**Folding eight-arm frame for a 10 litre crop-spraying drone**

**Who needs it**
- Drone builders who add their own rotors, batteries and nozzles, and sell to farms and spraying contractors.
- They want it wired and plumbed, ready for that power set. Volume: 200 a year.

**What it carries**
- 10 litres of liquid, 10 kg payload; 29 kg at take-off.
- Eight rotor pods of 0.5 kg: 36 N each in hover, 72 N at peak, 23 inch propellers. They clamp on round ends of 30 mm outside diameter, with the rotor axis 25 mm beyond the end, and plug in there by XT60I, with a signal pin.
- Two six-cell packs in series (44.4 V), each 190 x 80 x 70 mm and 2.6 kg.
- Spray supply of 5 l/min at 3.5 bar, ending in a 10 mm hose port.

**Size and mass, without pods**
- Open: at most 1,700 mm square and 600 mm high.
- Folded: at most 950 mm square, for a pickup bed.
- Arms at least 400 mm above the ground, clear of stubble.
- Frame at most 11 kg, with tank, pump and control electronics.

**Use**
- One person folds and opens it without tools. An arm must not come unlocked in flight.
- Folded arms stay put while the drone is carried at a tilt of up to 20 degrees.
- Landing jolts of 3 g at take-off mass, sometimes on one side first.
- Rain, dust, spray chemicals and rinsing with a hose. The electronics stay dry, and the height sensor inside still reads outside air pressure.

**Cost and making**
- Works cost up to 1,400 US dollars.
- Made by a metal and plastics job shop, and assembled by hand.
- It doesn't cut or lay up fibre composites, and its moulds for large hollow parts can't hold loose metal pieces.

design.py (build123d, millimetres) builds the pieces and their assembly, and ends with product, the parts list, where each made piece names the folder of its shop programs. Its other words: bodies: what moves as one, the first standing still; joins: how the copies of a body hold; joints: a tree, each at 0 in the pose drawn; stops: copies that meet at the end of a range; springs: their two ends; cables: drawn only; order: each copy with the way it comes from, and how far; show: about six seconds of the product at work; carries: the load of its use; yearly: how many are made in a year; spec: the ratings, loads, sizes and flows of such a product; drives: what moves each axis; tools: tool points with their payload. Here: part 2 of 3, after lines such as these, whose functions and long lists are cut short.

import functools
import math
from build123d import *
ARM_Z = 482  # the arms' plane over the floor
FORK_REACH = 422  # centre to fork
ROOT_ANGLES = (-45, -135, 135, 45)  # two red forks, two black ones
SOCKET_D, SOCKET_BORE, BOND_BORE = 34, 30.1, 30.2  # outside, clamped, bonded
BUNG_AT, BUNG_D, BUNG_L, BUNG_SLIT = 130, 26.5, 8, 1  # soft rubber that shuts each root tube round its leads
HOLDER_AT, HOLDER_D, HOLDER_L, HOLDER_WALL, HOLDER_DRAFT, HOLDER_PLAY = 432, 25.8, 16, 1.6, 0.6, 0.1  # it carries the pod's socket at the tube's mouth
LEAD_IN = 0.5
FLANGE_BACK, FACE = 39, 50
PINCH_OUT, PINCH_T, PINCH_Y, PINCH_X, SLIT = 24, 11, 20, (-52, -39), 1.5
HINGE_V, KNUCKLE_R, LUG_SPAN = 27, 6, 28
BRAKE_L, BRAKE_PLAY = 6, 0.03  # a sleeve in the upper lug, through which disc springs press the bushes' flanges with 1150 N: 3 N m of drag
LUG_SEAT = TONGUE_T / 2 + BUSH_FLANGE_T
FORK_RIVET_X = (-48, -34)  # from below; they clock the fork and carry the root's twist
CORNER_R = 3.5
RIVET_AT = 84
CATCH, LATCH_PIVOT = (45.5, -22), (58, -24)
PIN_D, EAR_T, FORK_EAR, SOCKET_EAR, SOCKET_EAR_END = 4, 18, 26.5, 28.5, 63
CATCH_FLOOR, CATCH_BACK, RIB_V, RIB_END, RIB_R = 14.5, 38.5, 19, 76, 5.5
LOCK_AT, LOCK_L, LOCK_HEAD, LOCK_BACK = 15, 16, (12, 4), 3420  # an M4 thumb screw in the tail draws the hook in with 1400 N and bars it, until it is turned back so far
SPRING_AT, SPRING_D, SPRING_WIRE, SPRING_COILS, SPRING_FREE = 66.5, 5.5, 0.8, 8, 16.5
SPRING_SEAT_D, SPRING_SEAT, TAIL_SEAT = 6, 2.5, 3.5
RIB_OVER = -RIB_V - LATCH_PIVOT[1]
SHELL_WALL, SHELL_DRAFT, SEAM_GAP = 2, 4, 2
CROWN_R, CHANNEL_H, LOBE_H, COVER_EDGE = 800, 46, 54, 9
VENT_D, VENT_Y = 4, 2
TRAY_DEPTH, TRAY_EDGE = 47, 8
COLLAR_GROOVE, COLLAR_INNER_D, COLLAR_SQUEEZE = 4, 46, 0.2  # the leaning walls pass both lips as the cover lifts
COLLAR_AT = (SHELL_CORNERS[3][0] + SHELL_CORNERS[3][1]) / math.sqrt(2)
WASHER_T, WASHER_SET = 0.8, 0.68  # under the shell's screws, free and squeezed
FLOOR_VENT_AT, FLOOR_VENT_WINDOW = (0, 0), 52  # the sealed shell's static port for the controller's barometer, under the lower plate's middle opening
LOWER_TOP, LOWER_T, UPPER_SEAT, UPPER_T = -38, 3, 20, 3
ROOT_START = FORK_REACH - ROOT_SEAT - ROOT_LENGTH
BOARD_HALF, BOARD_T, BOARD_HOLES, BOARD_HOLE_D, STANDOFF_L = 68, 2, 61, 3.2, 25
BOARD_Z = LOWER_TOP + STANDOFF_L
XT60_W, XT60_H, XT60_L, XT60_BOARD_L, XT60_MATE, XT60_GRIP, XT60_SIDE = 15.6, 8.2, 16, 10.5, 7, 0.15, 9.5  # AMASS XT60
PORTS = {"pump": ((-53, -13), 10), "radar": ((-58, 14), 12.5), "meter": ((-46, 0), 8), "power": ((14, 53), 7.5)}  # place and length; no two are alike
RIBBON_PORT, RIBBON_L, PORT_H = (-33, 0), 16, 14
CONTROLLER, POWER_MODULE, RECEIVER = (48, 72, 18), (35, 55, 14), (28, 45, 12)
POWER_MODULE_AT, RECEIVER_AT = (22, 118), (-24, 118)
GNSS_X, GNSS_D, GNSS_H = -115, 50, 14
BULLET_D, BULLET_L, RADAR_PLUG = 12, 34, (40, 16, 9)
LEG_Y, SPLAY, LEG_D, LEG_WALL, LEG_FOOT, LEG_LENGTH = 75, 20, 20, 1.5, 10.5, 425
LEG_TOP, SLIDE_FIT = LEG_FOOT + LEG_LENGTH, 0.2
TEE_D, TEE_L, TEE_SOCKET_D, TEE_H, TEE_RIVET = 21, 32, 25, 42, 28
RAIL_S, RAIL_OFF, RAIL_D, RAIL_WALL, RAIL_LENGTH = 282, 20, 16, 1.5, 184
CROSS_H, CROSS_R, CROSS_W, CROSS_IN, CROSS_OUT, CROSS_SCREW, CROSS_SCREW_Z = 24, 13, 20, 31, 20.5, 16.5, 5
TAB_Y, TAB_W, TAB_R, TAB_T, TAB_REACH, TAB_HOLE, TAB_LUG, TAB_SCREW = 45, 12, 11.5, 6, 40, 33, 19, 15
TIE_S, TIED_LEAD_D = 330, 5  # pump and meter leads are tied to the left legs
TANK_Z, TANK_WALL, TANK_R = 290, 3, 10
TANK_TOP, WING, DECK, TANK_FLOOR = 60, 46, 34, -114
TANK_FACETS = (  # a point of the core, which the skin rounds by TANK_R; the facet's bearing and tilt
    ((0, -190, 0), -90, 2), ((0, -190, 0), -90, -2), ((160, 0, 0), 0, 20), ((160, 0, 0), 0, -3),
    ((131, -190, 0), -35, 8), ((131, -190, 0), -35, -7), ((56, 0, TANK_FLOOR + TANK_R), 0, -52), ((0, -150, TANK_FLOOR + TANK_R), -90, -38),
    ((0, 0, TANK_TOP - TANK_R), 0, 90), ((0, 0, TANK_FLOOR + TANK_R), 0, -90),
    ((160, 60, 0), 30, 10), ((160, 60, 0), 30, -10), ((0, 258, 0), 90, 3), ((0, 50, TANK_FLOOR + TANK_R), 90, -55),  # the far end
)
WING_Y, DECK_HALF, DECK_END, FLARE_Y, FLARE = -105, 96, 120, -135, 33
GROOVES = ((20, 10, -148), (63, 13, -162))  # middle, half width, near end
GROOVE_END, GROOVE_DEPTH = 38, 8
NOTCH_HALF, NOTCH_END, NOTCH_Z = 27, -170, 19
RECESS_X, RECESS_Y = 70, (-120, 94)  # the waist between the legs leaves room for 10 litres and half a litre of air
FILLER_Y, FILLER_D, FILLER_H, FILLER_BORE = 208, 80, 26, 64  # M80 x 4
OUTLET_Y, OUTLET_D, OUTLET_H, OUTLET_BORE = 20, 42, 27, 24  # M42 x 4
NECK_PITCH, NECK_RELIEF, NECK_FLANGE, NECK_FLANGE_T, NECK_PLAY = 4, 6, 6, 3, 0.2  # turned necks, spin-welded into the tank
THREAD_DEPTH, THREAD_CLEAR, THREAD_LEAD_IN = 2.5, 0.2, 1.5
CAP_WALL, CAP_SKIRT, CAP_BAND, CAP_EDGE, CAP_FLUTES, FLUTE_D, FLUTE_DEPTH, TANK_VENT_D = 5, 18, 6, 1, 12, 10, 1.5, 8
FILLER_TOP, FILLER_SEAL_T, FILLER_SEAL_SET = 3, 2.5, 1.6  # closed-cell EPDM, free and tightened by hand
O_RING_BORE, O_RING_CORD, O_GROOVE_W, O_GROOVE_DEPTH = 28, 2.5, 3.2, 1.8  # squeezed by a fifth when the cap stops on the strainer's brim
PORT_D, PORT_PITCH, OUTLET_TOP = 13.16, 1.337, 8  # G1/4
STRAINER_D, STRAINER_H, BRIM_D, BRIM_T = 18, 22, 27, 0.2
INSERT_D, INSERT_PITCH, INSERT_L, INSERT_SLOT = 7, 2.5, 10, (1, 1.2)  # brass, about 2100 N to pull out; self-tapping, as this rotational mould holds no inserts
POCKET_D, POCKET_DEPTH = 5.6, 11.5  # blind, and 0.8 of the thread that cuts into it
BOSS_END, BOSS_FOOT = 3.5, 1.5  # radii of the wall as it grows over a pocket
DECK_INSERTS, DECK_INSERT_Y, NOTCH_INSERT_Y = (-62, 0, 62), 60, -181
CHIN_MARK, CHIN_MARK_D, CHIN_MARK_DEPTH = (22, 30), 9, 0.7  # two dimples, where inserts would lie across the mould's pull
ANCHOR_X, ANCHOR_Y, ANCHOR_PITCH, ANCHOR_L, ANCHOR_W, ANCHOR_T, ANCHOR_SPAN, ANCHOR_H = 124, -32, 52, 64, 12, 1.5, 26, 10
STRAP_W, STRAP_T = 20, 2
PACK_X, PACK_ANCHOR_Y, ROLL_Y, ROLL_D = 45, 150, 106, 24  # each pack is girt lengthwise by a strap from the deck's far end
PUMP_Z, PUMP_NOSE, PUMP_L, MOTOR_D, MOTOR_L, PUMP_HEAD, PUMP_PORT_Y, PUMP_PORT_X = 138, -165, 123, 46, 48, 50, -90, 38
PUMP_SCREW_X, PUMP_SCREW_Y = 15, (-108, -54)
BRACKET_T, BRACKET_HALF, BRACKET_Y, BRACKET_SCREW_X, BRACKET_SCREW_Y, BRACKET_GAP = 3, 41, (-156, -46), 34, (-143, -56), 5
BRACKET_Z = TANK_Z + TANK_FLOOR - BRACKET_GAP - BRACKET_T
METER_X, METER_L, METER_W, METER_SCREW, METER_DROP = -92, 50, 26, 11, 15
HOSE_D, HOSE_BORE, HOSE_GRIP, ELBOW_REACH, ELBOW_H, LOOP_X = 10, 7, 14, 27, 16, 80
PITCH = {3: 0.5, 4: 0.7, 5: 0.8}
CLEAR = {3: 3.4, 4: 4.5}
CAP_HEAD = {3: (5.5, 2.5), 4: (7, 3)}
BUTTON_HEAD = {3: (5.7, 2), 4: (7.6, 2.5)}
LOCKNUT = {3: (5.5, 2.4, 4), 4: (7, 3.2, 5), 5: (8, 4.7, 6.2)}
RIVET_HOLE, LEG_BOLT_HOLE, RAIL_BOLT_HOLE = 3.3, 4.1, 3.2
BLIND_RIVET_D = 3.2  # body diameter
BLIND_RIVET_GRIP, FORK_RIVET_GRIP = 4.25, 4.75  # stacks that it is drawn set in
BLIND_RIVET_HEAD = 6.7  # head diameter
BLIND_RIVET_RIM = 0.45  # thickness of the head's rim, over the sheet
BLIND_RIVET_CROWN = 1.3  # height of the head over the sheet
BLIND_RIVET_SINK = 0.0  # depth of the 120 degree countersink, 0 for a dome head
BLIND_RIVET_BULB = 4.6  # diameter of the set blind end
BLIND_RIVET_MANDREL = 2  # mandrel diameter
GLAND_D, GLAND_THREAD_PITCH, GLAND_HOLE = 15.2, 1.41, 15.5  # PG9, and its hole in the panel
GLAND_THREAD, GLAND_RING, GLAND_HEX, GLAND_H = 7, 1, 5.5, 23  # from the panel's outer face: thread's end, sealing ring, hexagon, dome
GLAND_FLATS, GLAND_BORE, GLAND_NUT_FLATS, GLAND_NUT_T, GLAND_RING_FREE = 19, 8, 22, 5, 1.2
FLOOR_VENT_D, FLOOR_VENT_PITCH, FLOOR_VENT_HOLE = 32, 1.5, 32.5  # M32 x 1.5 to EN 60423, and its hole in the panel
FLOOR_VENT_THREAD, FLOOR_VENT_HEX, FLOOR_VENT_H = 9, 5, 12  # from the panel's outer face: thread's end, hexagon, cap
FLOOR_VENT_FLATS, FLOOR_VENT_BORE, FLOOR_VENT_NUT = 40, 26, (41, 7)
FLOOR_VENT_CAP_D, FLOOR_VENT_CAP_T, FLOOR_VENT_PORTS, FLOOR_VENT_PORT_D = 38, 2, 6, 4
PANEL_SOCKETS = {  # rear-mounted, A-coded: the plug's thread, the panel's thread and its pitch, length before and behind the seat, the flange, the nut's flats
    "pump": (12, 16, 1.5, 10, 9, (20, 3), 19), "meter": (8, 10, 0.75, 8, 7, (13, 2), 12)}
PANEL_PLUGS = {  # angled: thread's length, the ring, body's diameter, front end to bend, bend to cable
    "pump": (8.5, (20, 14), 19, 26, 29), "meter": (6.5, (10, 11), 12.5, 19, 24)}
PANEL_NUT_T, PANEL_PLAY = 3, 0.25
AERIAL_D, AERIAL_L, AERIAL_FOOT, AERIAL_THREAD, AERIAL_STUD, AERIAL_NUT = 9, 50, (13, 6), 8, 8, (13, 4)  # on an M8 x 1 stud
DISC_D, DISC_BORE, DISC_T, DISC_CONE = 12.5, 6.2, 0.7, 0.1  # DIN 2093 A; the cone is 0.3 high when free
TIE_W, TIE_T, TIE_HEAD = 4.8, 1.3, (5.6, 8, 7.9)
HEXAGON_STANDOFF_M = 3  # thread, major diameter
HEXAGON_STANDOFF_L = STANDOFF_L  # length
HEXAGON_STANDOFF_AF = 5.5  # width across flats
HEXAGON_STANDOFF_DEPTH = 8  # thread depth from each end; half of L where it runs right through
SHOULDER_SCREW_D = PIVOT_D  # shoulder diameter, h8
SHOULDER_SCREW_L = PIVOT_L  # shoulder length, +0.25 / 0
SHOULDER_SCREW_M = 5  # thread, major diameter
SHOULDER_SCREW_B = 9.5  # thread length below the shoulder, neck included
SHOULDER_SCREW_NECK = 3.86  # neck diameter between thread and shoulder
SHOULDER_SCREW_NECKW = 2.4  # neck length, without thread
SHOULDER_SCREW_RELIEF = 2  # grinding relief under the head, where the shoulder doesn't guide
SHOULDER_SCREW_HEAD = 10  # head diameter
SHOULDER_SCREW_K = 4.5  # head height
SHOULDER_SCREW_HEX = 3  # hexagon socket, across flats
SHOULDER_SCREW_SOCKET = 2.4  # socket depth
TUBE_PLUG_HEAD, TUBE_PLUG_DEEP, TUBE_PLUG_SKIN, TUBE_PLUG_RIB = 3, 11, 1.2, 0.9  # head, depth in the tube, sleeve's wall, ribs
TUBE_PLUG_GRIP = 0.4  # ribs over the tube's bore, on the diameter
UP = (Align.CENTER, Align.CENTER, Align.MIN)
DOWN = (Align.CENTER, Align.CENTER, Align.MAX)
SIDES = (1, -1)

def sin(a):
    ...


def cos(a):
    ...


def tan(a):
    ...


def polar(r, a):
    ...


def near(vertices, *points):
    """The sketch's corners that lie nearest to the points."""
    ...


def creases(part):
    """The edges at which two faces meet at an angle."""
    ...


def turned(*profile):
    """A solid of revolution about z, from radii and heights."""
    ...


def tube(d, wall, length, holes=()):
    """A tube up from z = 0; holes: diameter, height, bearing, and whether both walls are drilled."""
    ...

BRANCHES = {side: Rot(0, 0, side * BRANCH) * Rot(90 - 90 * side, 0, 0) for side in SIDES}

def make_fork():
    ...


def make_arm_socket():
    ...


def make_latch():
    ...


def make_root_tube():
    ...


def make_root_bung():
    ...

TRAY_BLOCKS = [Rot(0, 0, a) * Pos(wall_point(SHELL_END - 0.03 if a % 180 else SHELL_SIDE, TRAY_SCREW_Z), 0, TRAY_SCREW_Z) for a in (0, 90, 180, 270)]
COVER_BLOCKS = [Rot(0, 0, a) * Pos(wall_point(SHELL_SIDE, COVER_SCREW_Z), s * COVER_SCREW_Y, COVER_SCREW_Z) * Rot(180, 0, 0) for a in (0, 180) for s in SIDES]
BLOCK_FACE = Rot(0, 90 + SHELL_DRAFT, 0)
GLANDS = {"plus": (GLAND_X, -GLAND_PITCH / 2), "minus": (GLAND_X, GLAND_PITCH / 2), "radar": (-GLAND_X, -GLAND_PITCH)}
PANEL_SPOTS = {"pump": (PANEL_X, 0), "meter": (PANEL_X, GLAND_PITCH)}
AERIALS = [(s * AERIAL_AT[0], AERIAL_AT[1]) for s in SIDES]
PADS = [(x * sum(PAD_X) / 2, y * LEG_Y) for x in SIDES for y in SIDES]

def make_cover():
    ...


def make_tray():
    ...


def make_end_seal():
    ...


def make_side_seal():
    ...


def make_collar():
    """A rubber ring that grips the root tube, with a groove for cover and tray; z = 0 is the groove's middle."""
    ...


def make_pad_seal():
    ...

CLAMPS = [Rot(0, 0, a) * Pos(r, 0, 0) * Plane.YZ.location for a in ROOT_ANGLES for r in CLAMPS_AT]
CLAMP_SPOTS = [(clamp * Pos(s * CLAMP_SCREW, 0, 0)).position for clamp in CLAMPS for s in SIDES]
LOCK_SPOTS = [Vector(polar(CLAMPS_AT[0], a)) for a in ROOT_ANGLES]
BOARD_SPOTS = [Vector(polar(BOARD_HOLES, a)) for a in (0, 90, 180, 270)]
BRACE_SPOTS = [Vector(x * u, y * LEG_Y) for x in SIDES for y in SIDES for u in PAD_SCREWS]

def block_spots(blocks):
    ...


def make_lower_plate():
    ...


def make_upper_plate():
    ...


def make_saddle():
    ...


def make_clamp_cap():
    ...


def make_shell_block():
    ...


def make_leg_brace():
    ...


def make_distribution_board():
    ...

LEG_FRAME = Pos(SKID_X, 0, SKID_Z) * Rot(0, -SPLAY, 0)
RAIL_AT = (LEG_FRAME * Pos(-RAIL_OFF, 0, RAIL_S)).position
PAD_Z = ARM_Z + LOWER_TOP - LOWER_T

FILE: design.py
def rail_clamp_plan():
    with BuildSketch() as plan:
        Circle(CROSS_R)
        Rectangle(CROSS_IN, CROSS_W, align=(Align.MAX, Align.CENTER))
        Rectangle(CROSS_OUT, PINCH_T, align=(Align.MIN, Align.CENTER))
        fillet([v for v in plan.vertices() if abs(math.hypot(v.X, v.Y) - CROSS_R) < 0.01 and v.X < 0 and abs(v.Y) > 1], 6)
        fillet([v for v in plan.vertices() if abs(math.hypot(v.X, v.Y) - CROSS_R) < 0.01 and v.X > 0 and abs(v.Y) > 1], CORNER_R)
        fillet([v for v in plan.vertices() if v.X in (-CROSS_IN, CROSS_OUT)], 1)
    return plan.sketch


def make_rail_clamp():
    with BuildPart() as clamp:
        extrude(rail_clamp_plan(), amount=CROSS_H / 2, both=True)
        Hole((LEG_D + SLIDE_FIT) / 2)
        chamfer(clamp.edges().filter_by(GeomType.CIRCLE).filter_by(lambda e: abs(e.radius - (LEG_D + SLIDE_FIT) / 2) < 0.01), LEAD_IN)
        Box(2 * CROSS_OUT, SLIT, 2 * CROSS_H, align=(Align.MIN, Align.CENTER, Align.CENTER), mode=Mode.SUBTRACT)
        with Locations((-RAIL_OFF, 0)):
            Hole(RAIL_BOLT_HOLE / 2)
        with Locations(Plane.XZ):
            with Locations((-RAIL_OFF, 0)):
                Hole((RAIL_D + SLIDE_FIT) / 2)
            with Locations(*[(CROSS_SCREW, s * CROSS_SCREW_Z) for s in SIDES]):
                Hole(3 / 2)
                Cylinder(CLEAR[3] / 2, PINCH_T, align=UP, mode=Mode.SUBTRACT)
    return clamp.part


def tab_plan():
    with BuildSketch() as plan:
        Circle(TAB_R)
        with Locations((0, TAB_R)):
            Rectangle(TAB_REACH, TAB_T, align=(Align.MAX, Align.MAX))
        Rectangle(PINCH_T, TAB_LUG, align=(Align.CENTER, Align.MAX))
        fillet(near(plan.vertices(), (-TAB_R, TAB_R - TAB_T), (PINCH_T / 2, -10), (-PINCH_T / 2, -10)), CORNER_R)
        fillet([v for v in plan.vertices() if abs(v.X + TAB_REACH) < 0.001 or abs(v.Y + TAB_LUG) < 0.001], 1)
    return plan.sketch


def make_tank_tab():
    with BuildPart() as tab:
        extrude(tab_plan(), amount=TAB_W / 2, both=True)
        Hole((RAIL_D + SLIDE_FIT) / 2)
        chamfer(tab.edges().filter_by(GeomType.CIRCLE).filter_by(lambda e: abs(e.radius - (RAIL_D + SLIDE_FIT) / 2) < 0.01), LEAD_IN)
        Box(SLIT, 2 * TAB_LUG, 2 * TAB_W, align=(Align.CENTER, Align.MAX, Align.CENTER), mode=Mode.SUBTRACT)
        with Locations(Plane((-TAB_HOLE, 0, 0), z_dir=(0, 1, 0))):
            Hole(CLEAR[4] / 2)
        with Locations(Plane((0, -TAB_SCREW, 0), z_dir=(1, 0, 0))):
            Hole(3 / 2)
            Cylinder(CLEAR[3] / 2, PINCH_T, align=UP, mode=Mode.SUBTRACT)
    return tab.part


# ---------------------------------------------------------------- tank

TANK_SEAT = RAIL_AT.Z + TAB_R - TANK_Z
TAB_INSERTS = [Pos(x * (RAIL_AT.X - TAB_HOLE), y * TAB_Y, TANK_SEAT) * Rot(180, 0, 0) for x in SIDES for y in SIDES]
PUMP_INSERTS = [Pos(x * BRACKET_SCREW_X, y, TANK_FLOOR) * Rot(180, 0, 0) for x in SIDES for y in BRACKET_SCREW_Y]
ANCHORS = [*[Pos(s * ANCHOR_X, ANCHOR_Y, TANK_TOP) for s in SIDES], *[Pos(s * PACK_X, PACK_ANCHOR_Y, TANK_TOP) * Rot(0, 0, 90) for s in SIDES]]
ANCHOR_INSERTS = [anchor * Pos(0, s * ANCHOR_PITCH / 2) for anchor in ANCHORS for s in SIDES]
CHIN = Pos(TANK_FACETS[7][0]) * Rot(90 - TANK_FACETS[7][2], 0, 0) * Pos(0, 0, TANK_R)  # the near end's lower facet
SPARE_INSERTS = [*[Pos(x, DECK_INSERT_Y, DECK) for x in DECK_INSERTS], Pos(0, NOTCH_INSERT_Y, NOTCH_Z)]
CHIN_MARKS = [CHIN * Pos(s * CHIN_MARK[0], CHIN_MARK[1]) for s in SIDES]
INSERTS = TAB_INSERTS + PUMP_INSERTS + ANCHOR_INSERTS + SPARE_INSERTS
FILLER = Pos(0, FILLER_Y, TANK_TOP)
OUTLET = Pos(0, OUTLET_Y, TANK_FLOOR) * Rot(180, 0, 0)


def tank_hull(inset):
    """The faceted body: a core inside its facets, grown so that all its edges are round."""
    with BuildPart() as hull:
        Box(600, 700, 400)
        for (x, y, z), bearing, tilt in TANK_FACETS:
            normal = Vector(*polar(cos(tilt), bearing), sin(tilt))
            for side in SIDES if abs(normal.X) > 1e-6 else (1,):
                split(bisect_by=Plane((side * x, y, z), z_dir=(side * normal.X, normal.Y, normal.Z)), keep=Keep.BOTTOM)
        offset(amount=TANK_R - inset, kind=Kind.ARC)
    return hull.part


def box_plan(x0, x1, y0, y1):
    return [(x0, y0), (x1, y0), (x1, y1), (x0, y1)]


def scoop(corners, corner_r, depth, lean, radius, grow):
    """A hollow with a flat floor at z = 0 and leaning sides."""
    with BuildPart() as hollow:
        with BuildSketch(Plane.XY.offset(-grow)) as plan:
            Polygon(*corners, align=None)
            fillet(plan.vertices(), corner_r)
            if grow:
                offset(amount=grow * tan(45 - lean / 2))
        extrude(amount=depth + grow, dir=(0, 0, 1))
        draft([f for f in hollow.faces() if abs(f.normal_at().Z) < 0.01], Plane.XY.offset(-grow), -lean)
        fillet(hollow.edges().group_by(Axis.Z)[0], radius + grow)
    return hollow.part


@functools.cache
def tank_form(inset):
    """The tank's skin, or with the wall as inset the room inside it."""
    far = 260
    deck = [(DECK_HALF + (FLARE_Y + far) * tan(FLARE), -far), (DECK_HALF, FLARE_Y), (DECK_HALF, DECK_END)]
    grooves = [box_plan(s * x - half, s * x + half, start, GROOVE_END) for x, half, start in GROOVES for s in SIDES]
    stages = [
        ([Pos(0, 0, WING) * scoop(box_plan(-far, far, -far, WING_Y), 20, 30, 40, 6, inset)], 6),
        ([Pos(0, 0, DECK) * scoop(deck + [(-x, y) for x, y in deck[::-1]], 30, 32, 30, 5, inset)], 5),
        ([Pos(0, 0, NOTCH_Z) * scoop(box_plan(-NOTCH_HALF, NOTCH_HALF, -far, NOTCH_END), 8, 25, 20, 4, inset)], 4),
        ([Pos(0, 0, DECK - GROOVE_DEPTH) * scoop(plan, 7, GROOVE_DEPTH + 1, 20, 3, inset) for plan in grooves], 4),
        ([Pos(0, 0, TANK_SEAT) * Rot(0, 180, 0) * scoop(box_plan(*sorted((s * RECESS_X, s * far)), *RECESS_Y), 14, 120, 3, 5, inset) for s in SIDES], 4.5),
    ]
    with BuildPart() as form:
        add(tank_hull(inset))
        for hollows, edge in stages:
            add(hollows, mode=Mode.SUBTRACT)
            if edge > inset:
                fillet(creases(form.part), edge - inset)
        if not inset:
            with Locations(*CHIN_MARKS):
                Cone(CHIN_MARK_D / 4, 3 * CHIN_MARK_D / 4, 2 * CHIN_MARK_DEPTH, mode=Mode.SUBTRACT)
    return form.part


def insert_pocket():
    with BuildPart() as pocket:
        Cylinder(POCKET_D / 2, POCKET_DEPTH, align=DOWN)
    return pocket.part


def insert_boss():
    r, end = POCKET_D / 2 + TANK_WALL, -POCKET_DEPTH - TANK_WALL
    foot = r + BOSS_FOOT + 0.1
    with BuildPart() as boss:
        with BuildSketch(Plane.XZ) as section:
            Polygon((0, -TANK_WALL / 2), (0, end), (r, end), (r, -TANK_WALL), (foot, -TANK_WALL), (foot, -TANK_WALL / 2), align=None)
            fillet(near(section.vertices(), (r, end)), BOSS_END)
            fillet(near(section.vertices(), (r, -TANK_WALL)), BOSS_FOOT)
        revolve(axis=Axis.Z)
    return boss.part


NECKS = ((FILLER, FILLER_BORE + 2 * TANK_WALL), (OUTLET, OUTLET_BORE + 2 * TANK_WALL))  # and their holes in the tank


@functools.cache
def make_tank():
    boss, pocket = insert_boss(), insert_pocket()
    with BuildPart() as tank:
        add(tank_form(0))
        add(tank_form(TANK_WALL), mode=Mode.SUBTRACT)
        add([place * boss for place in INSERTS])
        add([place * pocket for place in INSERTS], mode=Mode.SUBTRACT)
        for place, d in NECKS:
            with Locations(place):
                Cylinder(d / 2, 2 * TANK_WALL + 2, mode=Mode.SUBTRACT)
    return tank.part


def neck_radii(d, bore):
    """Of a neck's pilot, its flange and its thread's relief."""
    return bore / 2 + TANK_WALL - NECK_PLAY / 2, d / 2 + NECK_FLANGE, d / 2 - THREAD_DEPTH - THREAD_CLEAR


def neck(d, height, bore):
    """A threaded neck whose flange stands on z = 0, with its pilot below."""
    (pilot, flange, root), relief = neck_radii(d, bore), NECK_FLANGE_T + NECK_RELIEF
    return turned((bore / 2, -TANK_WALL), (pilot - LEAD_IN, -TANK_WALL), (pilot, LEAD_IN - TANK_WALL), (pilot, 0), (flange, 0), (flange, NECK_FLANGE_T), (root, NECK_FLANGE_T),
                  (root, relief), (d / 2, relief), (d / 2, height - THREAD_LEAD_IN), (root, height), (bore / 2, height))


def make_filler_neck():
    return neck(FILLER_D, FILLER_H, FILLER_BORE)


def make_outlet_neck():
    return neck(OUTLET_D, OUTLET_H, OUTLET_BORE)


def flute_spots(d):
    return [polar(d / 2 + CAP_WALL - FLUTE_DEPTH + FLUTE_D / 2, k * 360 / CAP_FLUTES) for k in range(CAP_FLUTES)]


def screw_cap(d, top):
    """A fluted cap whose ceiling lies at z = 0, with the thread's relief under it."""
    r, relief = d / 2 + CAP_WALL, d / 2 + 2 * THREAD_CLEAR
    with BuildPart() as cap:
        add(turned((0, 0), (relief, 0), (relief, -NECK_RELIEF), (d / 2, -NECK_RELIEF), (d / 2, -CAP_SKIRT), (r, -CAP_SKIRT), (r, top - CAP_EDGE), (r - CAP_EDGE, top), (0, top)))
        with Locations(*[(*spot, top) for spot in flute_spots(d)]):
            Cylinder(FLUTE_D / 2, top + CAP_SKIRT - CAP_BAND, align=DOWN, mode=Mode.SUBTRACT)
    return cap.part


def make_filler_cap():
    with BuildPart() as cap:
        add(screw_cap(FILLER_D, FILLER_TOP))
        Hole(TANK_VENT_D / 2)
    return cap.part


def make_outlet_cap():
    with BuildPart() as cap:
        add(screw_cap(OUTLET_D, OUTLET_TOP))
        add(ring(O_RING_BORE + 2 * O_GROOVE_W, O_RING_BORE, O_GROOVE_DEPTH), mode=Mode.SUBTRACT)
        Hole(PORT_D / 2)
    return cap.part


def ring(outer, bore, thickness):
    return tube(outer, (outer - bore) / 2, thickness)


def make_filler_seal():
    return ring(FILLER_D + 1, FILLER_BORE + 2, FILLER_SEAL_T)  # it springs into the thread's relief


def make_outlet_seal():
    with BuildPart() as seal:
        Torus((O_RING_BORE + O_RING_CORD) / 2, O_RING_CORD / 2)
    return seal.part


def make_strap_anchor():
    half, wall, top = ANCHOR_L / 2, ANCHOR_SPAN / 2, ANCHOR_H
    inner = [(-wall, top - ANCHOR_T), (wall, top - ANCHOR_T), (-wall - ANCHOR_T, ANCHOR_T), (wall + ANCHOR_T, ANCHOR_T)]
    outer = [(-wall - ANCHOR_T, top), (wall + ANCHOR_T, top), (-wall, 0), (wall, 0)]
    with BuildPart() as anchor:
        with BuildSketch(Plane.YZ) as section:
            Polygon((-half, 0), outer[2], inner[0], inner[1], outer[3], (half, 0), (half, ANCHOR_T), inner[3], outer[1], outer[0], inner[2], (-half, ANCHOR_T), align=None)
            fillet(near(section.vertices(), *inner), ANCHOR_T)
            fillet(near(section.vertices(), *outer), 2 * ANCHOR_T)
        extrude(amount=ANCHOR_W / 2, both=True)
        fillet(anchor.edges().filter_by(Axis.Z).filter_by(lambda e: abs(e.center().Y) > half - 0.01), 4)
        with Locations(*[(0, s * ANCHOR_PITCH / 2) for s in SIDES]):
            Hole(CLEAR[4] / 2)
    return anchor.part


def strap_eye():
    with BuildSketch() as eye:
        RectangleRounded(ANCHOR_W + 4 * STRAP_T, ANCHOR_T + 4 * STRAP_T, 4)
        Rectangle(ANCHOR_W, ANCHOR_T, mode=Mode.SUBTRACT)
    return eye.sketch


def make_battery_strap():
    """Looped round both anchors, it sags onto the empty battery deck."""
    z, end = TANK_TOP + ANCHOR_H - ANCHOR_T / 2, ANCHOR_X - ANCHOR_W / 2 - 1.5
    with BuildPart() as strap:  # its buckle and the overlap that closes it are left off
        with BuildSketch(Plane.XZ):
            with BuildLine(mode=Mode.PRIVATE) as sag:
                ThreePointArc((-end, z + 1), (0, DECK + STRAP_T), (end, z + 1))
            SlotArc(sag.edge(), STRAP_T)
            with Locations(*[(s * ANCHOR_X, z) for s in SIDES]):
                add(strap_eye())
        extrude(amount=STRAP_W / 2, both=True)
    return strap.part


def make_pack_strap():
    """Looped round its anchor at the origin, it lies rolled up on the empty deck."""
    z, eye, roll = ANCHOR_H - ANCHOR_T / 2, ANCHOR_W / 2 + 1.5, (ROLL_Y - PACK_ANCHOR_Y, DECK - TANK_TOP + ROLL_D / 2)
    with BuildPart() as strap:  # its buckle and the turns of the roll are left off
        with BuildSketch(Plane.XZ):
            with BuildLine(mode=Mode.PRIVATE) as run:
                Line((-eye, z + 1), (roll[0], roll[1] + ROLL_D / 2 - STRAP_T))
            SlotArc(run.edge(), STRAP_T)
            with Locations(roll):
                Circle(ROLL_D / 2)
            with Locations((0, z)):
                add(strap_eye())
        extrude(amount=STRAP_W / 2, both=True)
    return strap.part


# ---------------------------------------------------------------- pump and plumbing

BRACKET_SPOTS = [(x * BRACKET_SCREW_X, y) for x in SIDES for y in BRACKET_SCREW_Y]
PUMP_SPOTS = [(x * PUMP_SCREW_X, y) for x in SIDES for y in PUMP_SCREW_Y]
METER_SPOTS = [(METER_X + s * METER_SCREW, PUMP_PORT_Y) for s in SIDES]
PUMP_FOOT, METER_TOP, UNIT_TAP = BRACKET_Z - PUMP_Z, BRACKET_Z - METER_DROP - PUMP_Z, 9
OUTLET_CAP = Pos(0, 0, TANK_Z) * OUTLET * Pos(0, 0, OUTLET_H + BRIM_T)
FILLER_CAP = Pos(0, 0, TANK_Z) * FILLER * Pos(0, 0, FILLER_H + FILLER_SEAL_SET)
ELBOW, ELBOW_THREAD = OUTLET_CAP * Pos(0, 0, OUTLET_TOP), 7
HOSE_RUN, HOSE_RISE = OUTLET_Y - PUMP_PORT_Y, PUMP_Z - ELBOW.position.Z + ELBOW_H  # from the elbow's mouth to the pump's port
ROTOR_Y, ROTOR_D, ROTOR_L, SHAFT_D, CRANK_Y = PUMP_NOSE + 16, 36, 24, 8, PUMP_NOSE + MOTOR_L + 2


def make_pump_bracket():
    wing, tip = METER_W / 2, METER_X - METER_SCREW - 9
    with BuildPart() as bracket:
        with BuildSketch() as outline:
            Polygon((BRACKET_HALF, BRACKET_Y[0]), (BRACKET_HALF, BRACKET_Y[1]), (-BRACKET_HALF, BRACKET_Y[1]), (-BRACKET_HALF, PUMP_PORT_Y + wing), (tip, PUMP_PORT_Y + wing),
                    (tip, PUMP_PORT_Y - wing), (-BRACKET_HALF, PUMP_PORT_Y - wing), (-BRACKET_HALF, BRACKET_Y[0]), align=None)
            fillet(outline.vertices(), 6)
            with Locations(*BRACKET_SPOTS, *PUMP_SPOTS, *METER_SPOTS):
                Circle(CLEAR[4] / 2, mode=Mode.SUBTRACT)
        extrude(amount=BRACKET_T)
    return bracket.part


def along_y(y):
    return Plane((0, y, 0), z_dir=(0, 1, 0))


def push_in_ports(plane, half):
    """A way for the liquid, with a push-in socket for the hose at each end."""
    return plane * turned((0, -half), (HOSE_D / 2, -half), (HOSE_D / 2, HOSE_GRIP - half), (HOSE_BORE / 2, HOSE_GRIP - half), (HOSE_BORE / 2, half - HOSE_GRIP),
                          (HOSE_D / 2, half - HOSE_GRIP), (HOSE_D / 2, half), (0, half))


def make_pump_case():
    head, ports = PUMP_NOSE + MOTOR_L, Plane((0, PUMP_PORT_Y, 0), z_dir=(1, 0, 0))
    with BuildPart() as case:
        with Locations(along_y(PUMP_NOSE)):
            Cylinder(MOTOR_D / 2, MOTOR_L, align=UP)
        fillet(case.edges().group_by(Axis.Y)[0], 3)
        with BuildSketch(along_y(head)):
            RectangleRounded(PUMP_HEAD, PUMP_HEAD, 10)
        extrude(amount=PUMP_L - MOTOR_L)
        with BuildSketch(Plane.XZ.offset(-head + 5)):
            RectangleRounded(MOTOR_D + 16, 16, 4)
        extrude(amount=14)
        with Locations((0, sum(PUMP_SCREW_Y) / 2, 0)):
            Box(2 * PUMP_SCREW_X + 10, PUMP_SCREW_Y[1] - PUMP_SCREW_Y[0] + 12, PUMP_FOOT, align=UP)
        with Locations(ports):
            Cylinder(HOSE_D / 2 + 3.5, 2 * PUMP_PORT_X)
        add(push_in_ports(ports, PUMP_PORT_X), mode=Mode.SUBTRACT)
        for y, d, length in ((PUMP_NOSE + 10, SHAFT_D, CRANK_Y - PUMP_NOSE), (ROTOR_Y - 0.1, ROTOR_D + 2, ROTOR_L + 0.2), (CRANK_Y - 1, 20, 12)):
            with Locations(along_y(y)):
                Cylinder(d / 2, length, align=UP, mode=Mode.SUBTRACT)
        with Locations(*[(*spot, PUMP_FOOT) for spot in PUMP_SPOTS]):
            Cylinder(4 / 2, UNIT_TAP, align=DOWN, mode=Mode.SUBTRACT)
    return case.part


def make_pump_rotor():
    with BuildPart() as rotor:
        for x, y, d, length in ((0, PUMP_NOSE + 10.5, SHAFT_D - 0.05, CRANK_Y - PUMP_NOSE - 8), (0, ROTOR_Y, ROTOR_D, ROTOR_L), (1.5, CRANK_Y, 14, 10)):
            with Locations(Pos(x, 0, 0) * along_y(y).location):
                Cylinder(d / 2, length, align=UP)
    return rotor.part


def make_flow_meter():
    with BuildPart() as meter:
        with BuildSketch(Plane.XY.offset(METER_TOP)):
            RectangleRounded(METER_L - 18, METER_W, 4)
        extrude(amount=-METER_W)
        with Locations(Plane.YZ):
            Cylinder(HOSE_D / 2 + 3.5, METER_L)
        add(push_in_ports(Plane.YZ, METER_L / 2), mode=Mode.SUBTRACT)
        with Locations(*[(s * METER_SCREW, 0, METER_TOP) for s in SIDES]):
            Cylinder(4 / 2, UNIT_TAP, align=DOWN, mode=Mode.SUBTRACT)
    return meter.part


def make_outlet_elbow():
    mouth = Plane((ELBOW_REACH, 0, ELBOW_H), z_dir=(1, 0, 0))
    with BuildPart() as elbow:
        Cylinder(PORT_D / 2, ELBOW_THREAD, align=DOWN)
        with BuildSketch():
            RegularPolygon(8, 6, major_radius=False)
        extrude(amount=5.5)
        Cylinder(7.5, ELBOW_H, align=UP)
        with Locations(mouth):
            Cylinder(9, ELBOW_REACH + 9, align=DOWN)
            Cylinder(HOSE_D / 2, HOSE_GRIP, align=DOWN, mode=Mode.SUBTRACT)
            Cylinder(HOSE_BORE / 2, ELBOW_REACH + 5, align=DOWN, mode=Mode.SUBTRACT)
        with Locations((0, 0, ELBOW_H)):
            Cylinder(4, ELBOW_H + ELBOW_THREAD, align=DOWN, mode=Mode.SUBTRACT)
    return elbow.part


def make_suction_hose():
    span = math.hypot(HOSE_RUN, HOSE_RISE)
    with BuildPart() as hose:
        with BuildLine() as way:
            Line((ELBOW_REACH - HOSE_GRIP, span), (LOOP_X, span))
            JernArc((LOOP_X, span), (1, 0), span / 2, -180)
            Line((LOOP_X, 0), (PUMP_PORT_X - HOSE_GRIP, 0))
        with BuildSketch(Plane((ELBOW_REACH - HOSE_GRIP, span, 0), z_dir=(1, 0, 0))):
            Circle(HOSE_D / 2)
            Circle(HOSE_BORE / 2, mode=Mode.SUBTRACT)
        sweep(path=way.wire())
    return hose.part


def make_link_hose():
    return ring(HOSE_D, HOSE_BORE, -METER_X - METER_L / 2 - PUMP_PORT_X + 2 * HOSE_GRIP)


def make_strainer():
    """A thimble whose brim is clamped between the outlet's neck and its cap."""
    r, brim = STRAINER_D / 2 - 0.6, BRIM_D / 2
    with BuildPart() as strainer:  # its mesh is left off
        add(turned((r, 0), (brim, 0), (brim, BRIM_T), (r + 0.6, BRIM_T), (r + 0.6, STRAINER_H), (0, STRAINER_H), (0, STRAINER_H - 0.6), (r, STRAINER_H - 0.6)))
        with Locations(*[Plane((0, 0, z), z_dir=(*polar(1, a), 0)) for z in (9, 16) for a in range(0, 180, 45)]):
            Cylinder(2.5, 3 * r, mode=Mode.SUBTRACT)
    return strainer.part


# ---------------------------------------------------------------- plugs, modules and standard parts


def keyed(width, height):
    with BuildSketch() as outline:
        Rectangle(width, height)
        chamfer(outline.vertices().group_by(Axis.X)[0], height / 4)
    return outline.sketch


def make_motor_socket(length=XT60_BOARD_L):
    """The female half, which is the live one."""
    with BuildPart() as socket:
        extrude(Plane.YZ * keyed(XT60_W, XT60_H), amount=-length)
        extrude(Plane.YZ * keyed(XT60_W - 2 + XT60_GRIP, XT60_H - 2 + XT60_GRIP), amount=XT60_MATE)
    return socket.part


def make_motor_plug():
    with BuildPart() as plug:
        extrude(Plane.YZ * keyed(XT60_W, XT60_H), amount=XT60_L)
        extrude(Plane.YZ * keyed(XT60_W - 2, XT60_H - 2), amount=XT60_MATE, mode=Mode.SUBTRACT)
    return plug.part


def make_lead_port(length):
    with BuildPart() as port:
        extrude(keyed(length, 7), amount=PORT_H / 2)
        extrude(keyed(length - 1, 6), amount=PORT_H)
    return port.part


def make_bullet_plug():
    r = BULLET_D / 2
    return turned((0, 0), (r - 1, 0), (r, 6), (r, BULLET_L), (r - 1, BULLET_L), (r - 1, BULLET_L - 10), (0, BULLET_L - 10))


def make_radar_plug():
    length, width, height = RADAR_PLUG
    with BuildPart() as plug:
        with BuildSketch() as outline:
            Polygon((0, -3), (12, -width / 2), (length, -width / 2), (length, width / 2), (12, width / 2), (0, 3), align=None)
            fillet(outline.vertices(), 2)
        extrude(amount=height)
        fillet(plug.edges().group_by(Axis.Z)[-1], 1.5)
    return plug.part


def module(width, length, height):
    with BuildPart() as case:
        with BuildSketch():
            RectangleRounded(width, length, 3)
        extrude(amount=height)
        chamfer(case.edges().group_by(Axis.Z)[-1], 1)
    return case.part


def breather(d, panel):
    """A snap-in vent whose head lies on z = 0; its membrane or flap isn't drawn."""
    r, bore = d / 2, d / 4 - 0.4
    return turned((bore, 1), (r + 0.5, 1), (r + 1.2, 0), (r, 0), (r, -panel), (r + 0.5, -panel), (r - 0.4, -panel - 2), (bore, -panel - 2))


def headed(d, length, head, key, top):
    tip = 0.7 * PITCH[d]
    with BuildPart() as screw:
        add(turned((0, -length), (d / 2 - tip, -length), (d / 2, tip - length), (d / 2, 0), *head, (0, top)))
        with BuildSketch(Plane.XY.offset(top)):
            RegularPolygon(key / 2, 6, major_radius=False)
        extrude(amount=-0.55 * top, mode=Mode.SUBTRACT)
    return screw.part


def cap_screw(d, length):
    r = CAP_HEAD[d][0] / 2
    return headed(d, length, [(r, 0), (r, 0.9 * d), (r - 0.1 * d, d)], CAP_HEAD[d][1], d)


def button_screw(d, length):
    r, k = BUTTON_HEAD[d][0] / 2, 0.55 * d
    return headed(d, length, [(r, 0), (r, 0.15 * k), (0.9 * r, 0.4 * k), (0.7 * r, 0.75 * k), (0.42 * r, k)], BUTTON_HEAD[d][1], k)


def hexagon(d, flats, height):
    with BuildPart() as nut:
        with BuildSketch():
            RegularPolygon(flats / 2, 6, major_radius=False)
            Circle(d / 2, mode=Mode.SUBTRACT)
        extrude(amount=height)
    return nut.part


def locknut(d):
    flats, height, overall = LOCKNUT[d]
    with BuildPart() as nut:
        add(hexagon(d, flats, height))
        add(turned((d / 2, height), (0.47 * flats, height), (0.4 * flats, overall), (d / 2, overall)))
    return nut.part


def make_dowel():
    r = PIN_D / 2
    return turned((0, 0), (r - 0.4, 0), (r, 0.4), (r, EAR_T - 0.4), (r - 0.4, EAR_T), (0, EAR_T))


def make_insert():
    with BuildPart() as insert:
        add(turned((2, 0), (2, -INSERT_L), (POCKET_D / 2 - 0.2, -INSERT_L), (INSERT_D / 2, 1 - INSERT_L), (INSERT_D / 2, 0)))
        Box(2 * INSERT_D, *INSERT_SLOT, align=DOWN, mode=Mode.SUBTRACT)
    return insert.part

def make_lock_screw():
    (d, height), tip = LOCK_HEAD, 0.7 * PITCH[4]
    with BuildPart() as screw:
        add(turned((0, -LOCK_L), (2 - tip, -LOCK_L), (2, tip - LOCK_L), (2, 0), (d / 2, 0), (d / 2, height - 0.5), (d / 2 - 0.5, height), (0, height)))
        with PolarLocations(d / 2, 18):
            Box(0.6, 0.6, 2 * height, rotation=(0, 0, 45), mode=Mode.SUBTRACT)
    return screw.part


def make_disc_spring():
    """As it is squeezed; its outer edge stands on z = 0."""
    return turned((DISC_D / 2, 0), (DISC_D / 2, DISC_T), (DISC_BORE / 2, DISC_T + DISC_CONE), (DISC_BORE / 2, DISC_CONE))


def make_blind_rivet_body(grip=BLIND_RIVET_GRIP):
    bore, back = BLIND_RIVET_MANDREL / 2, -grip
    with BuildPart() as body:
        with BuildSketch(Plane.XZ):
            with BuildLine():
                Polyline((BLIND_RIVET_HEAD / 2, BLIND_RIVET_RIM), (BLIND_RIVET_HEAD / 2, 0), (BLIND_RIVET_D / 2, -BLIND_RIVET_SINK), (BLIND_RIVET_D / 2, back))
                Spline((BLIND_RIVET_D / 2, back), (BLIND_RIVET_BULB / 2, back - 0.4 * BLIND_RIVET_D), (0.54 * BLIND_RIVET_D, back - BLIND_RIVET_D), tangents=((1, 0), (-0.2, -1)))  # swollen by the mandrel
                Polyline((0.54 * BLIND_RIVET_D, back - BLIND_RIVET_D), (bore, back - BLIND_RIVET_D), (bore, BLIND_RIVET_CROWN))
                ThreePointArc((bore, BLIND_RIVET_CROWN), (0.32 * BLIND_RIVET_HEAD, BLIND_RIVET_RIM + 0.72 * (BLIND_RIVET_CROWN - BLIND_RIVET_RIM)), (BLIND_RIVET_HEAD / 2, BLIND_RIVET_RIM))
            make_face()
        revolve(axis=Axis.Z)
    return body.part


def make_blind_rivet_mandrel(grip=BLIND_RIVET_GRIP):
    top, tail = 0.3 * BLIND_RIVET_CROWN, -grip - BLIND_RIVET_D
    with BuildPart() as mandrel:
        with Locations((0, 0, (top + tail) / 2)):
            Cylinder(BLIND_RIVET_MANDREL / 2, top - tail)  # broken off inside the head
        with Locations((0, 0, tail - 0.2 * BLIND_RIVET_D)):
            Cylinder(0.46 * BLIND_RIVET_D, 0.4 * BLIND_RIVET_D)
        fillet(mandrel.edges().group_by(Axis.Z)[0], 0.25 * BLIND_RIVET_D)
    return mandrel.part


def make_gland():
    """The panel's outer face lies at z = 0."""
    r, bore = GLAND_FLATS / 2, GLAND_BORE / 2
    with BuildPart() as gland:  # body, seal and dome nut in one
        with BuildSketch(Plane.XZ) as section:
            Polygon((bore, -GLAND_THREAD), (GLAND_D / 2, -GLAND_THREAD), (GLAND_D / 2, GLAND_RING), (r - 0.1, GLAND_RING), (r - 0.1, GLAND_H), (bore, GLAND_H), align=None)
            fillet(near(section.vertices(), (r, GLAND_H)), 3.5)
        revolve(axis=Axis.Z)
        for low, high in ((GLAND_RING, GLAND_HEX), (GLAND_HEX + 1, 0.64 * GLAND_H)):
            add(Pos(0, 0, low) * hexagon(GLAND_D, GLAND_FLATS, high - low))
    return gland.part


def make_floor_vent():
    """A screw-in vent that breathes through ports under its cap; the panel's outer face lies at z = 0."""
    r, cap, bore, roof = FLOOR_VENT_D / 2, FLOOR_VENT_CAP_D / 2, FLOOR_VENT_BORE / 2, FLOOR_VENT_H - FLOOR_VENT_CAP_T
    with BuildPart() as vent:  # body and cap in one, without the membrane
        add(turned((bore, -FLOOR_VENT_THREAD), (r, -FLOOR_VENT_THREAD), (r, GLAND_RING), (cap, GLAND_RING), (cap, FLOOR_VENT_H), (0, FLOOR_VENT_H), (0, roof), (bore, roof)))
        fillet(vent.edges().group_by(Axis.Z)[-1], FLOOR_VENT_CAP_T)
        add(Pos(0, 0, GLAND_RING) * hexagon(FLOOR_VENT_D, FLOOR_VENT_FLATS, FLOOR_VENT_HEX - GLAND_RING))
        with PolarLocations(0, FLOOR_VENT_PORTS), Locations(Plane((0, 0, (FLOOR_VENT_HEX + roof) / 2), z_dir=(1, 0, 0))):
            Cylinder(FLOOR_VENT_PORT_D / 2, FLOOR_VENT_FLATS / 2, align=UP, mode=Mode.SUBTRACT)
    return vent.part


def make_panel_socket(name):
    """Its flange's seat lies at z = 0, and the plug comes from +z."""
    mate, d, _, front, back, (flange, flange_t), _ = PANEL_SOCKETS[name]
    return turned((0, -back), (d / 2, -back), (d / 2, -flange_t), (flange / 2, -flange_t), (flange / 2, 0), (d / 2, 0), (d / 2, front - 0.4), (d / 2 - 0.4, front),
                  (mate / 2, front), (mate / 2, 1), (0, 1))  # insert and contacts are left out


def make_panel_ring(name):
    return ring(PANEL_SOCKETS[name][-1], PANEL_SOCKETS[name][1], GLAND_RING_FREE)


def make_panel_nut(name):
    return hexagon(PANEL_SOCKETS[name][1], PANEL_SOCKETS[name][-1], PANEL_NUT_T)


def make_panel_plug(name):
    """Its ring's front end lies at z = 0, and the cable leaves along +x."""
    mate, (reach, (grip, grip_end), d, bend, arm) = PANEL_SOCKETS[name][0], PANEL_PLUGS[name]
    with BuildPart() as plug:  # body, pins and the ring that turns on them in one
        add(turned((0, 0), (mate / 2 - 0.4, 0), (mate / 2, 0.4), (mate / 2, reach), (grip / 2, reach), (grip / 2, grip_end), (d / 2, grip_end), (d / 2, bend + d / 2), (0, bend + d / 2)))
        fillet(plug.edges().group_by(Axis.Z)[-1], d / 8)
        with Locations(Plane((0, 0, bend), z_dir=(1, 0, 0))):
            Cylinder(0.35 * d, arm, align=UP)
    return plug.part


def make_aerial():
    """Its foot seats on z = 0."""
    foot, height = AERIAL_FOOT
    with BuildPart() as aerial:
        add(turned((0, -AERIAL_STUD), (AERIAL_THREAD / 2, -AERIAL_STUD), (AERIAL_THREAD / 2, 0), (foot / 2, 0), (foot / 2, height), (AERIAL_D / 2, height + 2), (AERIAL_D / 2, AERIAL_L), (0, AERIAL_L)))
        fillet(aerial.edges().group_by(Axis.Z)[-1], AERIAL_D / 3)
    return aerial.part


def make_gnss_module():
    with BuildPart() as puck:
        Cylinder(GNSS_D / 2, GNSS_H, align=UP)
        fillet(puck.edges().group_by(Axis.Z)[-1], GNSS_H / 3)
    return puck.part


def make_cable_tie():
    """Drawn closed round a leg and the lead that lies beside it at +x."""
    beside = (LEG_D + TIED_LEAD_D) / 2
    with BuildSketch() as bundle:
        Circle(LEG_D / 2)
        with Locations((beside, 0)):
            Circle(TIED_LEAD_D / 2)
        lean = math.degrees(math.acos((LEG_D - TIED_LEAD_D) / 2 / beside))
        Polygon(polar(LEG_D / 2, lean), polar(LEG_D / 2, -lean), *[Vector(beside, 0) + polar(TIED_LEAD_D / 2, a) for a in (-lean, lean)], align=None)
    with BuildPart() as tie:
        extrude(offset(bundle.sketch, TIE_T, mode=Mode.PRIVATE), amount=TIE_W / 2, both=True)
        with Locations(Rot(0, 0, lean) * Pos(LEG_D / 2, 0)):
            Box(*TIE_HEAD, align=(Align.MIN, Align.CENTER, Align.CENTER))
        extrude(bundle.sketch, amount=TIE_W, both=True, mode=Mode.SUBTRACT)
    return tie.part


def make_hexagon_standoff_standoff():
    up = (Align.CENTER, Align.CENTER, Align.MIN)
    with BuildPart() as standoff:
        Cylinder(0.59 * HEXAGON_STANDOFF_AF, HEXAGON_STANDOFF_L, align=up)
        chamfer(standoff.edges().filter_by(GeomType.CIRCLE), 0.08 * HEXAGON_STANDOFF_AF)  # turned ends, which cut the hexagon's corners
        with BuildSketch():
            RegularPolygon(HEXAGON_STANDOFF_AF / 2, 6, major_radius=False, rotation=30)
        extrude(amount=HEXAGON_STANDOFF_L, mode=Mode.INTERSECT)
        with Locations((0, 0, 0), (0, 0, HEXAGON_STANDOFF_L - HEXAGON_STANDOFF_DEPTH)):
            Cylinder(HEXAGON_STANDOFF_M / 2, HEXAGON_STANDOFF_DEPTH, align=up, mode=Mode.SUBTRACT)  # threads, at their major diameter
    return standoff.part


def make_shoulder_screw_screw():
    down = (Align.CENTER, Align.CENTER, Align.MAX)
    with BuildPart() as screw:
        with Locations((0, 0, SHOULDER_SCREW_L + SHOULDER_SCREW_K)):
            Cylinder(SHOULDER_SCREW_HEAD / 2, SHOULDER_SCREW_K, align=down)
        chamfer(screw.edges().group_by(Axis.Z)[-1], 0.04 * SHOULDER_SCREW_HEAD)
        with BuildSketch(Plane.XY.offset(SHOULDER_SCREW_L + SHOULDER_SCREW_K)):
            RegularPolygon(SHOULDER_SCREW_HEX / 2, 6, major_radius=False)
        extrude(amount=-SHOULDER_SCREW_SOCKET, mode=Mode.SUBTRACT)
        with Locations((0, 0, SHOULDER_SCREW_L)):
            Cylinder(0.47 * SHOULDER_SCREW_D, SHOULDER_SCREW_RELIEF, align=down)
        with Locations((0, 0, SHOULDER_SCREW_L - SHOULDER_SCREW_RELIEF)):
            Cylinder(SHOULDER_SCREW_D / 2, SHOULDER_SCREW_L - SHOULDER_SCREW_RELIEF, align=down)  # the ground shoulder
        chamfer(screw.edges().group_by(Axis.Z)[0], 0.03 * SHOULDER_SCREW_D)
        Cylinder(SHOULDER_SCREW_NECK / 2, SHOULDER_SCREW_NECKW, align=down)
        with Locations((0, 0, -SHOULDER_SCREW_NECKW)):
            Cylinder(SHOULDER_SCREW_M / 2, SHOULDER_SCREW_B - SHOULDER_SCREW_NECKW, align=down)  # the thread, at its major diameter
        chamfer(screw.edges().group_by(Axis.Z)[0], 0.6 * PITCH[5])
    return screw.part


def make_rail_plug():
    bore = RAIL_D / 2 - RAIL_WALL
    with BuildPart() as plug:
        Cylinder(RAIL_D / 2, TUBE_PLUG_HEAD, align=UP)
        fillet(plug.edges().group_by(Axis.Z)[-1], 0.4 * TUBE_PLUG_HEAD)
        Cylinder(bore - TUBE_PLUG_SKIN, TUBE_PLUG_DEEP, align=DOWN)
        with Locations(*[(0, 0, -TUBE_PLUG_DEEP * k / 4.6) for k in range(1, 5)]):
            Cylinder(bore + TUBE_PLUG_GRIP / 2, TUBE_PLUG_RIB, align=UP)
        Cylinder(bore - 2 * TUBE_PLUG_SKIN, TUBE_PLUG_DEEP, align=DOWN, mode=Mode.SUBTRACT)
    return plug.part


# ---------------------------------------------------------------- where everything lies

BODY, TANK, FLIP = Pos(0, 0, ARM_Z), Pos(0, 0, TANK_Z), Rot(180, 0, 0)
TO_X, TO_Y = Rot(0, 90, 0), Rot(-90, 0, 0)  # turn a part's z to x, or to y
ROOTS = [BODY * Rot(0, 0, a) for a in ROOT_ANGLES]
FORKS = [root * Pos(FORK_REACH, 0, 0) for root in ROOTS]
ARMS = [fork * branch for fork in FORKS for branch in BRANCHES.values()]
PIVOTS = [Pos((arm * Pos(FACE, HINGE_V, 0)).position) for arm in ARMS]
DISC_PAIR = 2 * DISC_T + DISC_CONE  # two nested discs; two such pairs stand rim to rim
DISC_RIM = LUG_SEAT + BRAKE_L + DISC_PAIR
DISCS = [Pos(0, 0, DISC_RIM) * turn * Pos(0, 0, k * DISC_T) for turn, k in ((Rot(), 1), (Rot(), 0), (FLIP, 0), (FLIP, 1))]
LATCHES = [arm * Pos(*LATCH_PIVOT, 0) for arm in ARMS]
LOCKS = [latch * Pos(LOCK_AT, RIB_OVER - LOCK_L, 0) * Rot(90, 0, 0) for latch in LATCHES]
SPRINGS = [arm * Pos(SPRING_AT, SPRING_SEAT - RIB_V, 0) * Rot(90, 0, 0) for arm in ARMS]
LOWER, UPPER = BODY * Pos(0, 0, LOWER_TOP), BODY * Pos(0, 0, UPPER_SEAT + UPPER_T)
UNDER = LOWER * Pos(0, 0, -LOWER_T)
BOARD_TOP = BODY * Pos(0, 0, BOARD_Z + BOARD_T)
MOTOR_PORTS = [BOARD_TOP * Rot(0, 0, a) * Pos(BOARD_HALF, side * XT60_SIDE, XT60_H / 2) for a in ROOT_ANGLES for side in SIDES]
LEAD_PORTS = {name: BOARD_TOP * Pos(*at, 0) * Rot(0, 0, 90 * (abs(at[0]) > abs(at[1]))) for name, (at, _) in PORTS.items()}
GEAR = [Rot(0, 0, a) * LEG_FRAME for a in (0, 180)]
LEGS = [gear * Pos(0, s * LEG_Y, 0) for gear in GEAR for s in SIDES]
CROSSES = [leg * Pos(0, 0, RAIL_S) for leg in LEGS]
TABS = [Rot(0, 0, a) * Pos(RAIL_AT.X, s * TAB_Y, RAIL_AT.Z) * Rot(90, 0, 0) for a in (0, 180) for s in SIDES]
RIVETS = [*[arm * Pos(RIVET_AT, -SOCKET_D / 2, 0) * TO_Y * FLIP for arm in ARMS], *[leg * Pos(0, 0, -TEE_D / 2) * FLIP for leg in LEGS],
          *[leg * Pos(-TEE_SOCKET_D / 2, 0, TEE_RIVET) * TO_X * FLIP for leg in LEGS]]
FORK_RIVETS = [fork * Pos(x, 0, -SOCKET_D / 2) * FLIP for fork in FORKS for x in FORK_RIVET_X]
TRAY_RIM = [BODY * Pos(0, 0, -SEAM_GAP / 2) * Rot(0, 0, a) for a in (0, 180)]
FLOOR_GLANDS = [BODY * Pos(*at, -TRAY_DEPTH) for at in GLANDS.values()]
FLOOR_VENT = BODY * Pos(*FLOOR_VENT_AT, -TRAY_DEPTH)
FLOOR_AERIALS = [BODY * Pos(*at, -TRAY_DEPTH) * FLIP for at in AERIALS]
FLOOR_SOCKETS = {name: BODY * Pos(*at, SHELL_WALL - TRAY_DEPTH) * Rot(0, 180, 0) for name, at in PANEL_SPOTS.items()}
FLOOR_PLUGS = {name: place * Pos(0, 0, PANEL_SOCKETS[name][3] - PANEL_PLUGS[name][0]) for name, place in FLOOR_SOCKETS.items()}
TIES = {"pump": LEGS[2] * Pos(0, 0, TIE_S) * Rot(0, 0, -90), "meter": LEGS[3] * Pos(0, 0, TIE_S) * Rot(0, 0, 90) * FLIP}
GNSS = UPPER * Pos(GNSS_X, 0, 0)
TIP_PLUG_AT = HOLDER_AT + HOLDER_WALL
SHELL_SCREWS = [BODY * block * BLOCK_FACE * Pos(0, 0, SHELL_WALL) for block in TRAY_BLOCKS + COVER_BLOCKS]
BRACKET = Pos(0, 0, BRACKET_Z)
RED_PLUG = Pos(82, -12, TANK_Z + DECK + BULLET_L) * FLIP
BLACK_PLUG = Pos(56, 16, TANK_Z + DECK + BULLET_D / 2) * Rot(0, -90, 0)
RADAR = Pos(-54, -66, TANK_Z + DECK) * Rot(0, 0, -64)

if __name__ == "__main__":
    fork, arm_socket, latch, dowel = make_fork(), make_arm_socket(), make_latch(), make_dowel()
    m3x8, m3x10, m4x12, bullet = button_screw(3, 8), cap_screw(3, 10), button_screw(4, 12), make_bullet_plug()

    def each(piece, places):
        return [place * piece for place in places]

    assembly = Compound(children=[
        UNDER * make_lower_plate(),  # Lower plate-1
        BODY * Pos(0, 0, UPPER_SEAT) * make_upper_plate(),  # Upper plate-1
        *each(make_saddle(), [BODY * clamp for clamp in CLAMPS]),  # Clamp saddle
        *each(make_clamp_cap(), [BODY * clamp * FLIP for clamp in CLAMPS]),  # Clamp cap
        *each(m4x12, [UNDER * Pos(spot) * FLIP for spot in CLAMP_SPOTS]),  # Saddle screw
        *each(cap_screw(4, 30), [UPPER * Pos(spot) for spot in CLAMP_SPOTS]),  # Clamp screw
        *each(cap_screw(4, 10), [UPPER * Pos(spot) for spot in LOCK_SPOTS]),  # Tube lock screw
        *each(make_leg_brace(), [LOWER * Pos(*pad, 0) for pad in PADS]),  # Leg brace
        *each(m4x12, [UPPER * Pos(spot) for spot in BRACE_SPOTS]),  # Brace screw
        *each(make_shell_block(), [BODY * block for block in TRAY_BLOCKS + COVER_BLOCKS]),  # Shell block
        *each(m3x8, [UNDER * Pos(spot) * FLIP for spot in block_spots(TRAY_BLOCKS)] + [UPPER * Pos(spot) for spot in block_spots(COVER_BLOCKS)]),  # Block screw
        BODY * make_tray(),  # Tray-1
        BODY * make_cover(),  # Cover-1
        *each(ring(6, 3, WASHER_T), SHELL_SCREWS),  # Sealing washer
        *each(m3x8, [place * Pos(0, 0, WASHER_SET) for place in SHELL_SCREWS]),  # Shell screw
        *each(make_end_seal(), TRAY_RIM),  # End seal
        *each(make_side_seal(), TRAY_RIM),  # Side seal
        *each(make_pad_seal(), [Pos(*pad, (PAD_Z + ARM_Z - TRAY_DEPTH + SHELL_WALL) / 2) for pad in PADS]),  # Pad seal
        *each(make_gland(), [place * FLIP for place in FLOOR_GLANDS]),  # Cable gland
        *each(ring(GLAND_FLATS, GLAND_D, GLAND_RING_FREE), [place * Pos(0, 0, -GLAND_RING) for place in FLOOR_GLANDS]),  # Gland ring
        *each(hexagon(GLAND_D, GLAND_NUT_FLATS, GLAND_NUT_T), [place * Pos(0, 0, SHELL_WALL) for place in FLOOR_GLANDS]),  # Gland nut
        FLOOR_VENT * FLIP * make_floor_vent(),  # Floor vent-1
        FLOOR_VENT * Pos(0, 0, -GLAND_RING) * ring(FLOOR_VENT_CAP_D, FLOOR_VENT_D, GLAND_RING_FREE),  # Floor vent ring-1
        FLOOR_VENT * Pos(0, 0, SHELL_WALL) * hexagon(FLOOR_VENT_D, *FLOOR_VENT_NUT),  # Floor vent nut-1
        FLOOR_SOCKETS["pump"] * make_panel_socket("pump"),  # Pump socket-1
        FLOOR_SOCKETS["pump"] * Pos(0, 0, SHELL_WALL + GLAND_RING - GLAND_RING_FREE) * make_panel_ring("pump"),  # Pump socket ring-1
        FLOOR_SOCKETS["pump"] * Pos(0, 0, SHELL_WALL + GLAND_RING) * make_panel_nut("pump"),  # Pump socket nut-1
        FLOOR_PLUGS["pump"] * make_panel_plug("pump"),  # Pump plug-1
        FLOOR_SOCKETS["meter"] * make_panel_socket("meter"),  # Meter socket-1
        FLOOR_SOCKETS["meter"] * Pos(0, 0, SHELL_WALL + GLAND_RING - GLAND_RING_FREE) * make_panel_ring("meter"),  # Meter socket ring-1
        FLOOR_SOCKETS["meter"] * Pos(0, 0, SHELL_WALL + GLAND_RING) * make_panel_nut("meter"),  # Meter socket nut-1
        FLOOR_PLUGS["meter"] * make_panel_plug("meter"),  # Meter plug-1
        *each(make_aerial(), FLOOR_AERIALS),  # Aerial
        *each(hexagon(AERIAL_THREAD, *AERIAL_NUT), [place * FLIP * Pos(0, 0, SHELL_WALL) for place in FLOOR_AERIALS]),  # Aerial nut
        BODY * Pos(0, VENT_Y, CHANNEL_H) * breather(VENT_D, SHELL_WALL),  # Cover vent-1
        *each(make_hexagon_standoff_standoff(), [LOWER * Pos(spot) for spot in BOARD_SPOTS]),  # Standoff
        *each(m3x8, [place for spot in BOARD_SPOTS for place in (UNDER * Pos(spot) * FLIP, BOARD_TOP * Pos(spot))]),  # Standoff screw
        BODY * Pos(0, 0, BOARD_Z) * make_distribution_board(),  # Distribution board-1
        *each(make_motor_socket(), MOTOR_PORTS),  # Motor socket
        *each(make_motor_plug(), MOTOR_PORTS),  # Motor plug
        LEAD_PORTS["pump"] * make_lead_port(PORTS["pump"][1]),  # Lead port-1
        LEAD_PORTS["radar"] * make_lead_port(PORTS["radar"][1]),  # Radar port-1
        LEAD_PORTS["meter"] * make_lead_port(PORTS["meter"][1]),  # Meter port-1
        LEAD_PORTS["power"] * make_lead_port(PORTS["power"][1]),  # Power port-1
        BOARD_TOP * Pos(RIBBON_PORT) * Rot(0, 0, 90) * make_lead_port(RIBBON_L),  # Ribbon port-1
        BOARD_TOP * module(*CONTROLLER),  # Flight controller-1
        LOWER * Pos(*POWER_MODULE_AT, 0) * module(*POWER_MODULE),  # Power module-1
        LOWER * Pos(*RECEIVER_AT, 0) * module(*RECEIVER),  # Receiver-1
        GNSS * make_gnss_module(),  # GNSS module-1
        RED_PLUG * bullet,  # Plus plug-1
        BLACK_PLUG * bullet,  # Minus plug-1
        RADAR * make_radar_plug(),  # Radar plug-1
        *each(make_root_tube(), [root * Pos(ROOT_START, 0, 0) * Plane.YZ.location for root in ROOTS]),  # Root tube
        *each(make_root_bung(), [root * Pos(BUNG_AT, 0, 0) * Plane.YZ.location for root in ROOTS]),  # Root bung
        *each(make_collar(), [root * Pos(COLLAR_AT + 0.1 - COLLAR_GROOVE / 2, 0, 0) * TO_X for root in ROOTS]),  # Collar
        *each(fork, FORKS[:2]),  # Red fork
        *each(fork, FORKS[2:]),  # Black fork
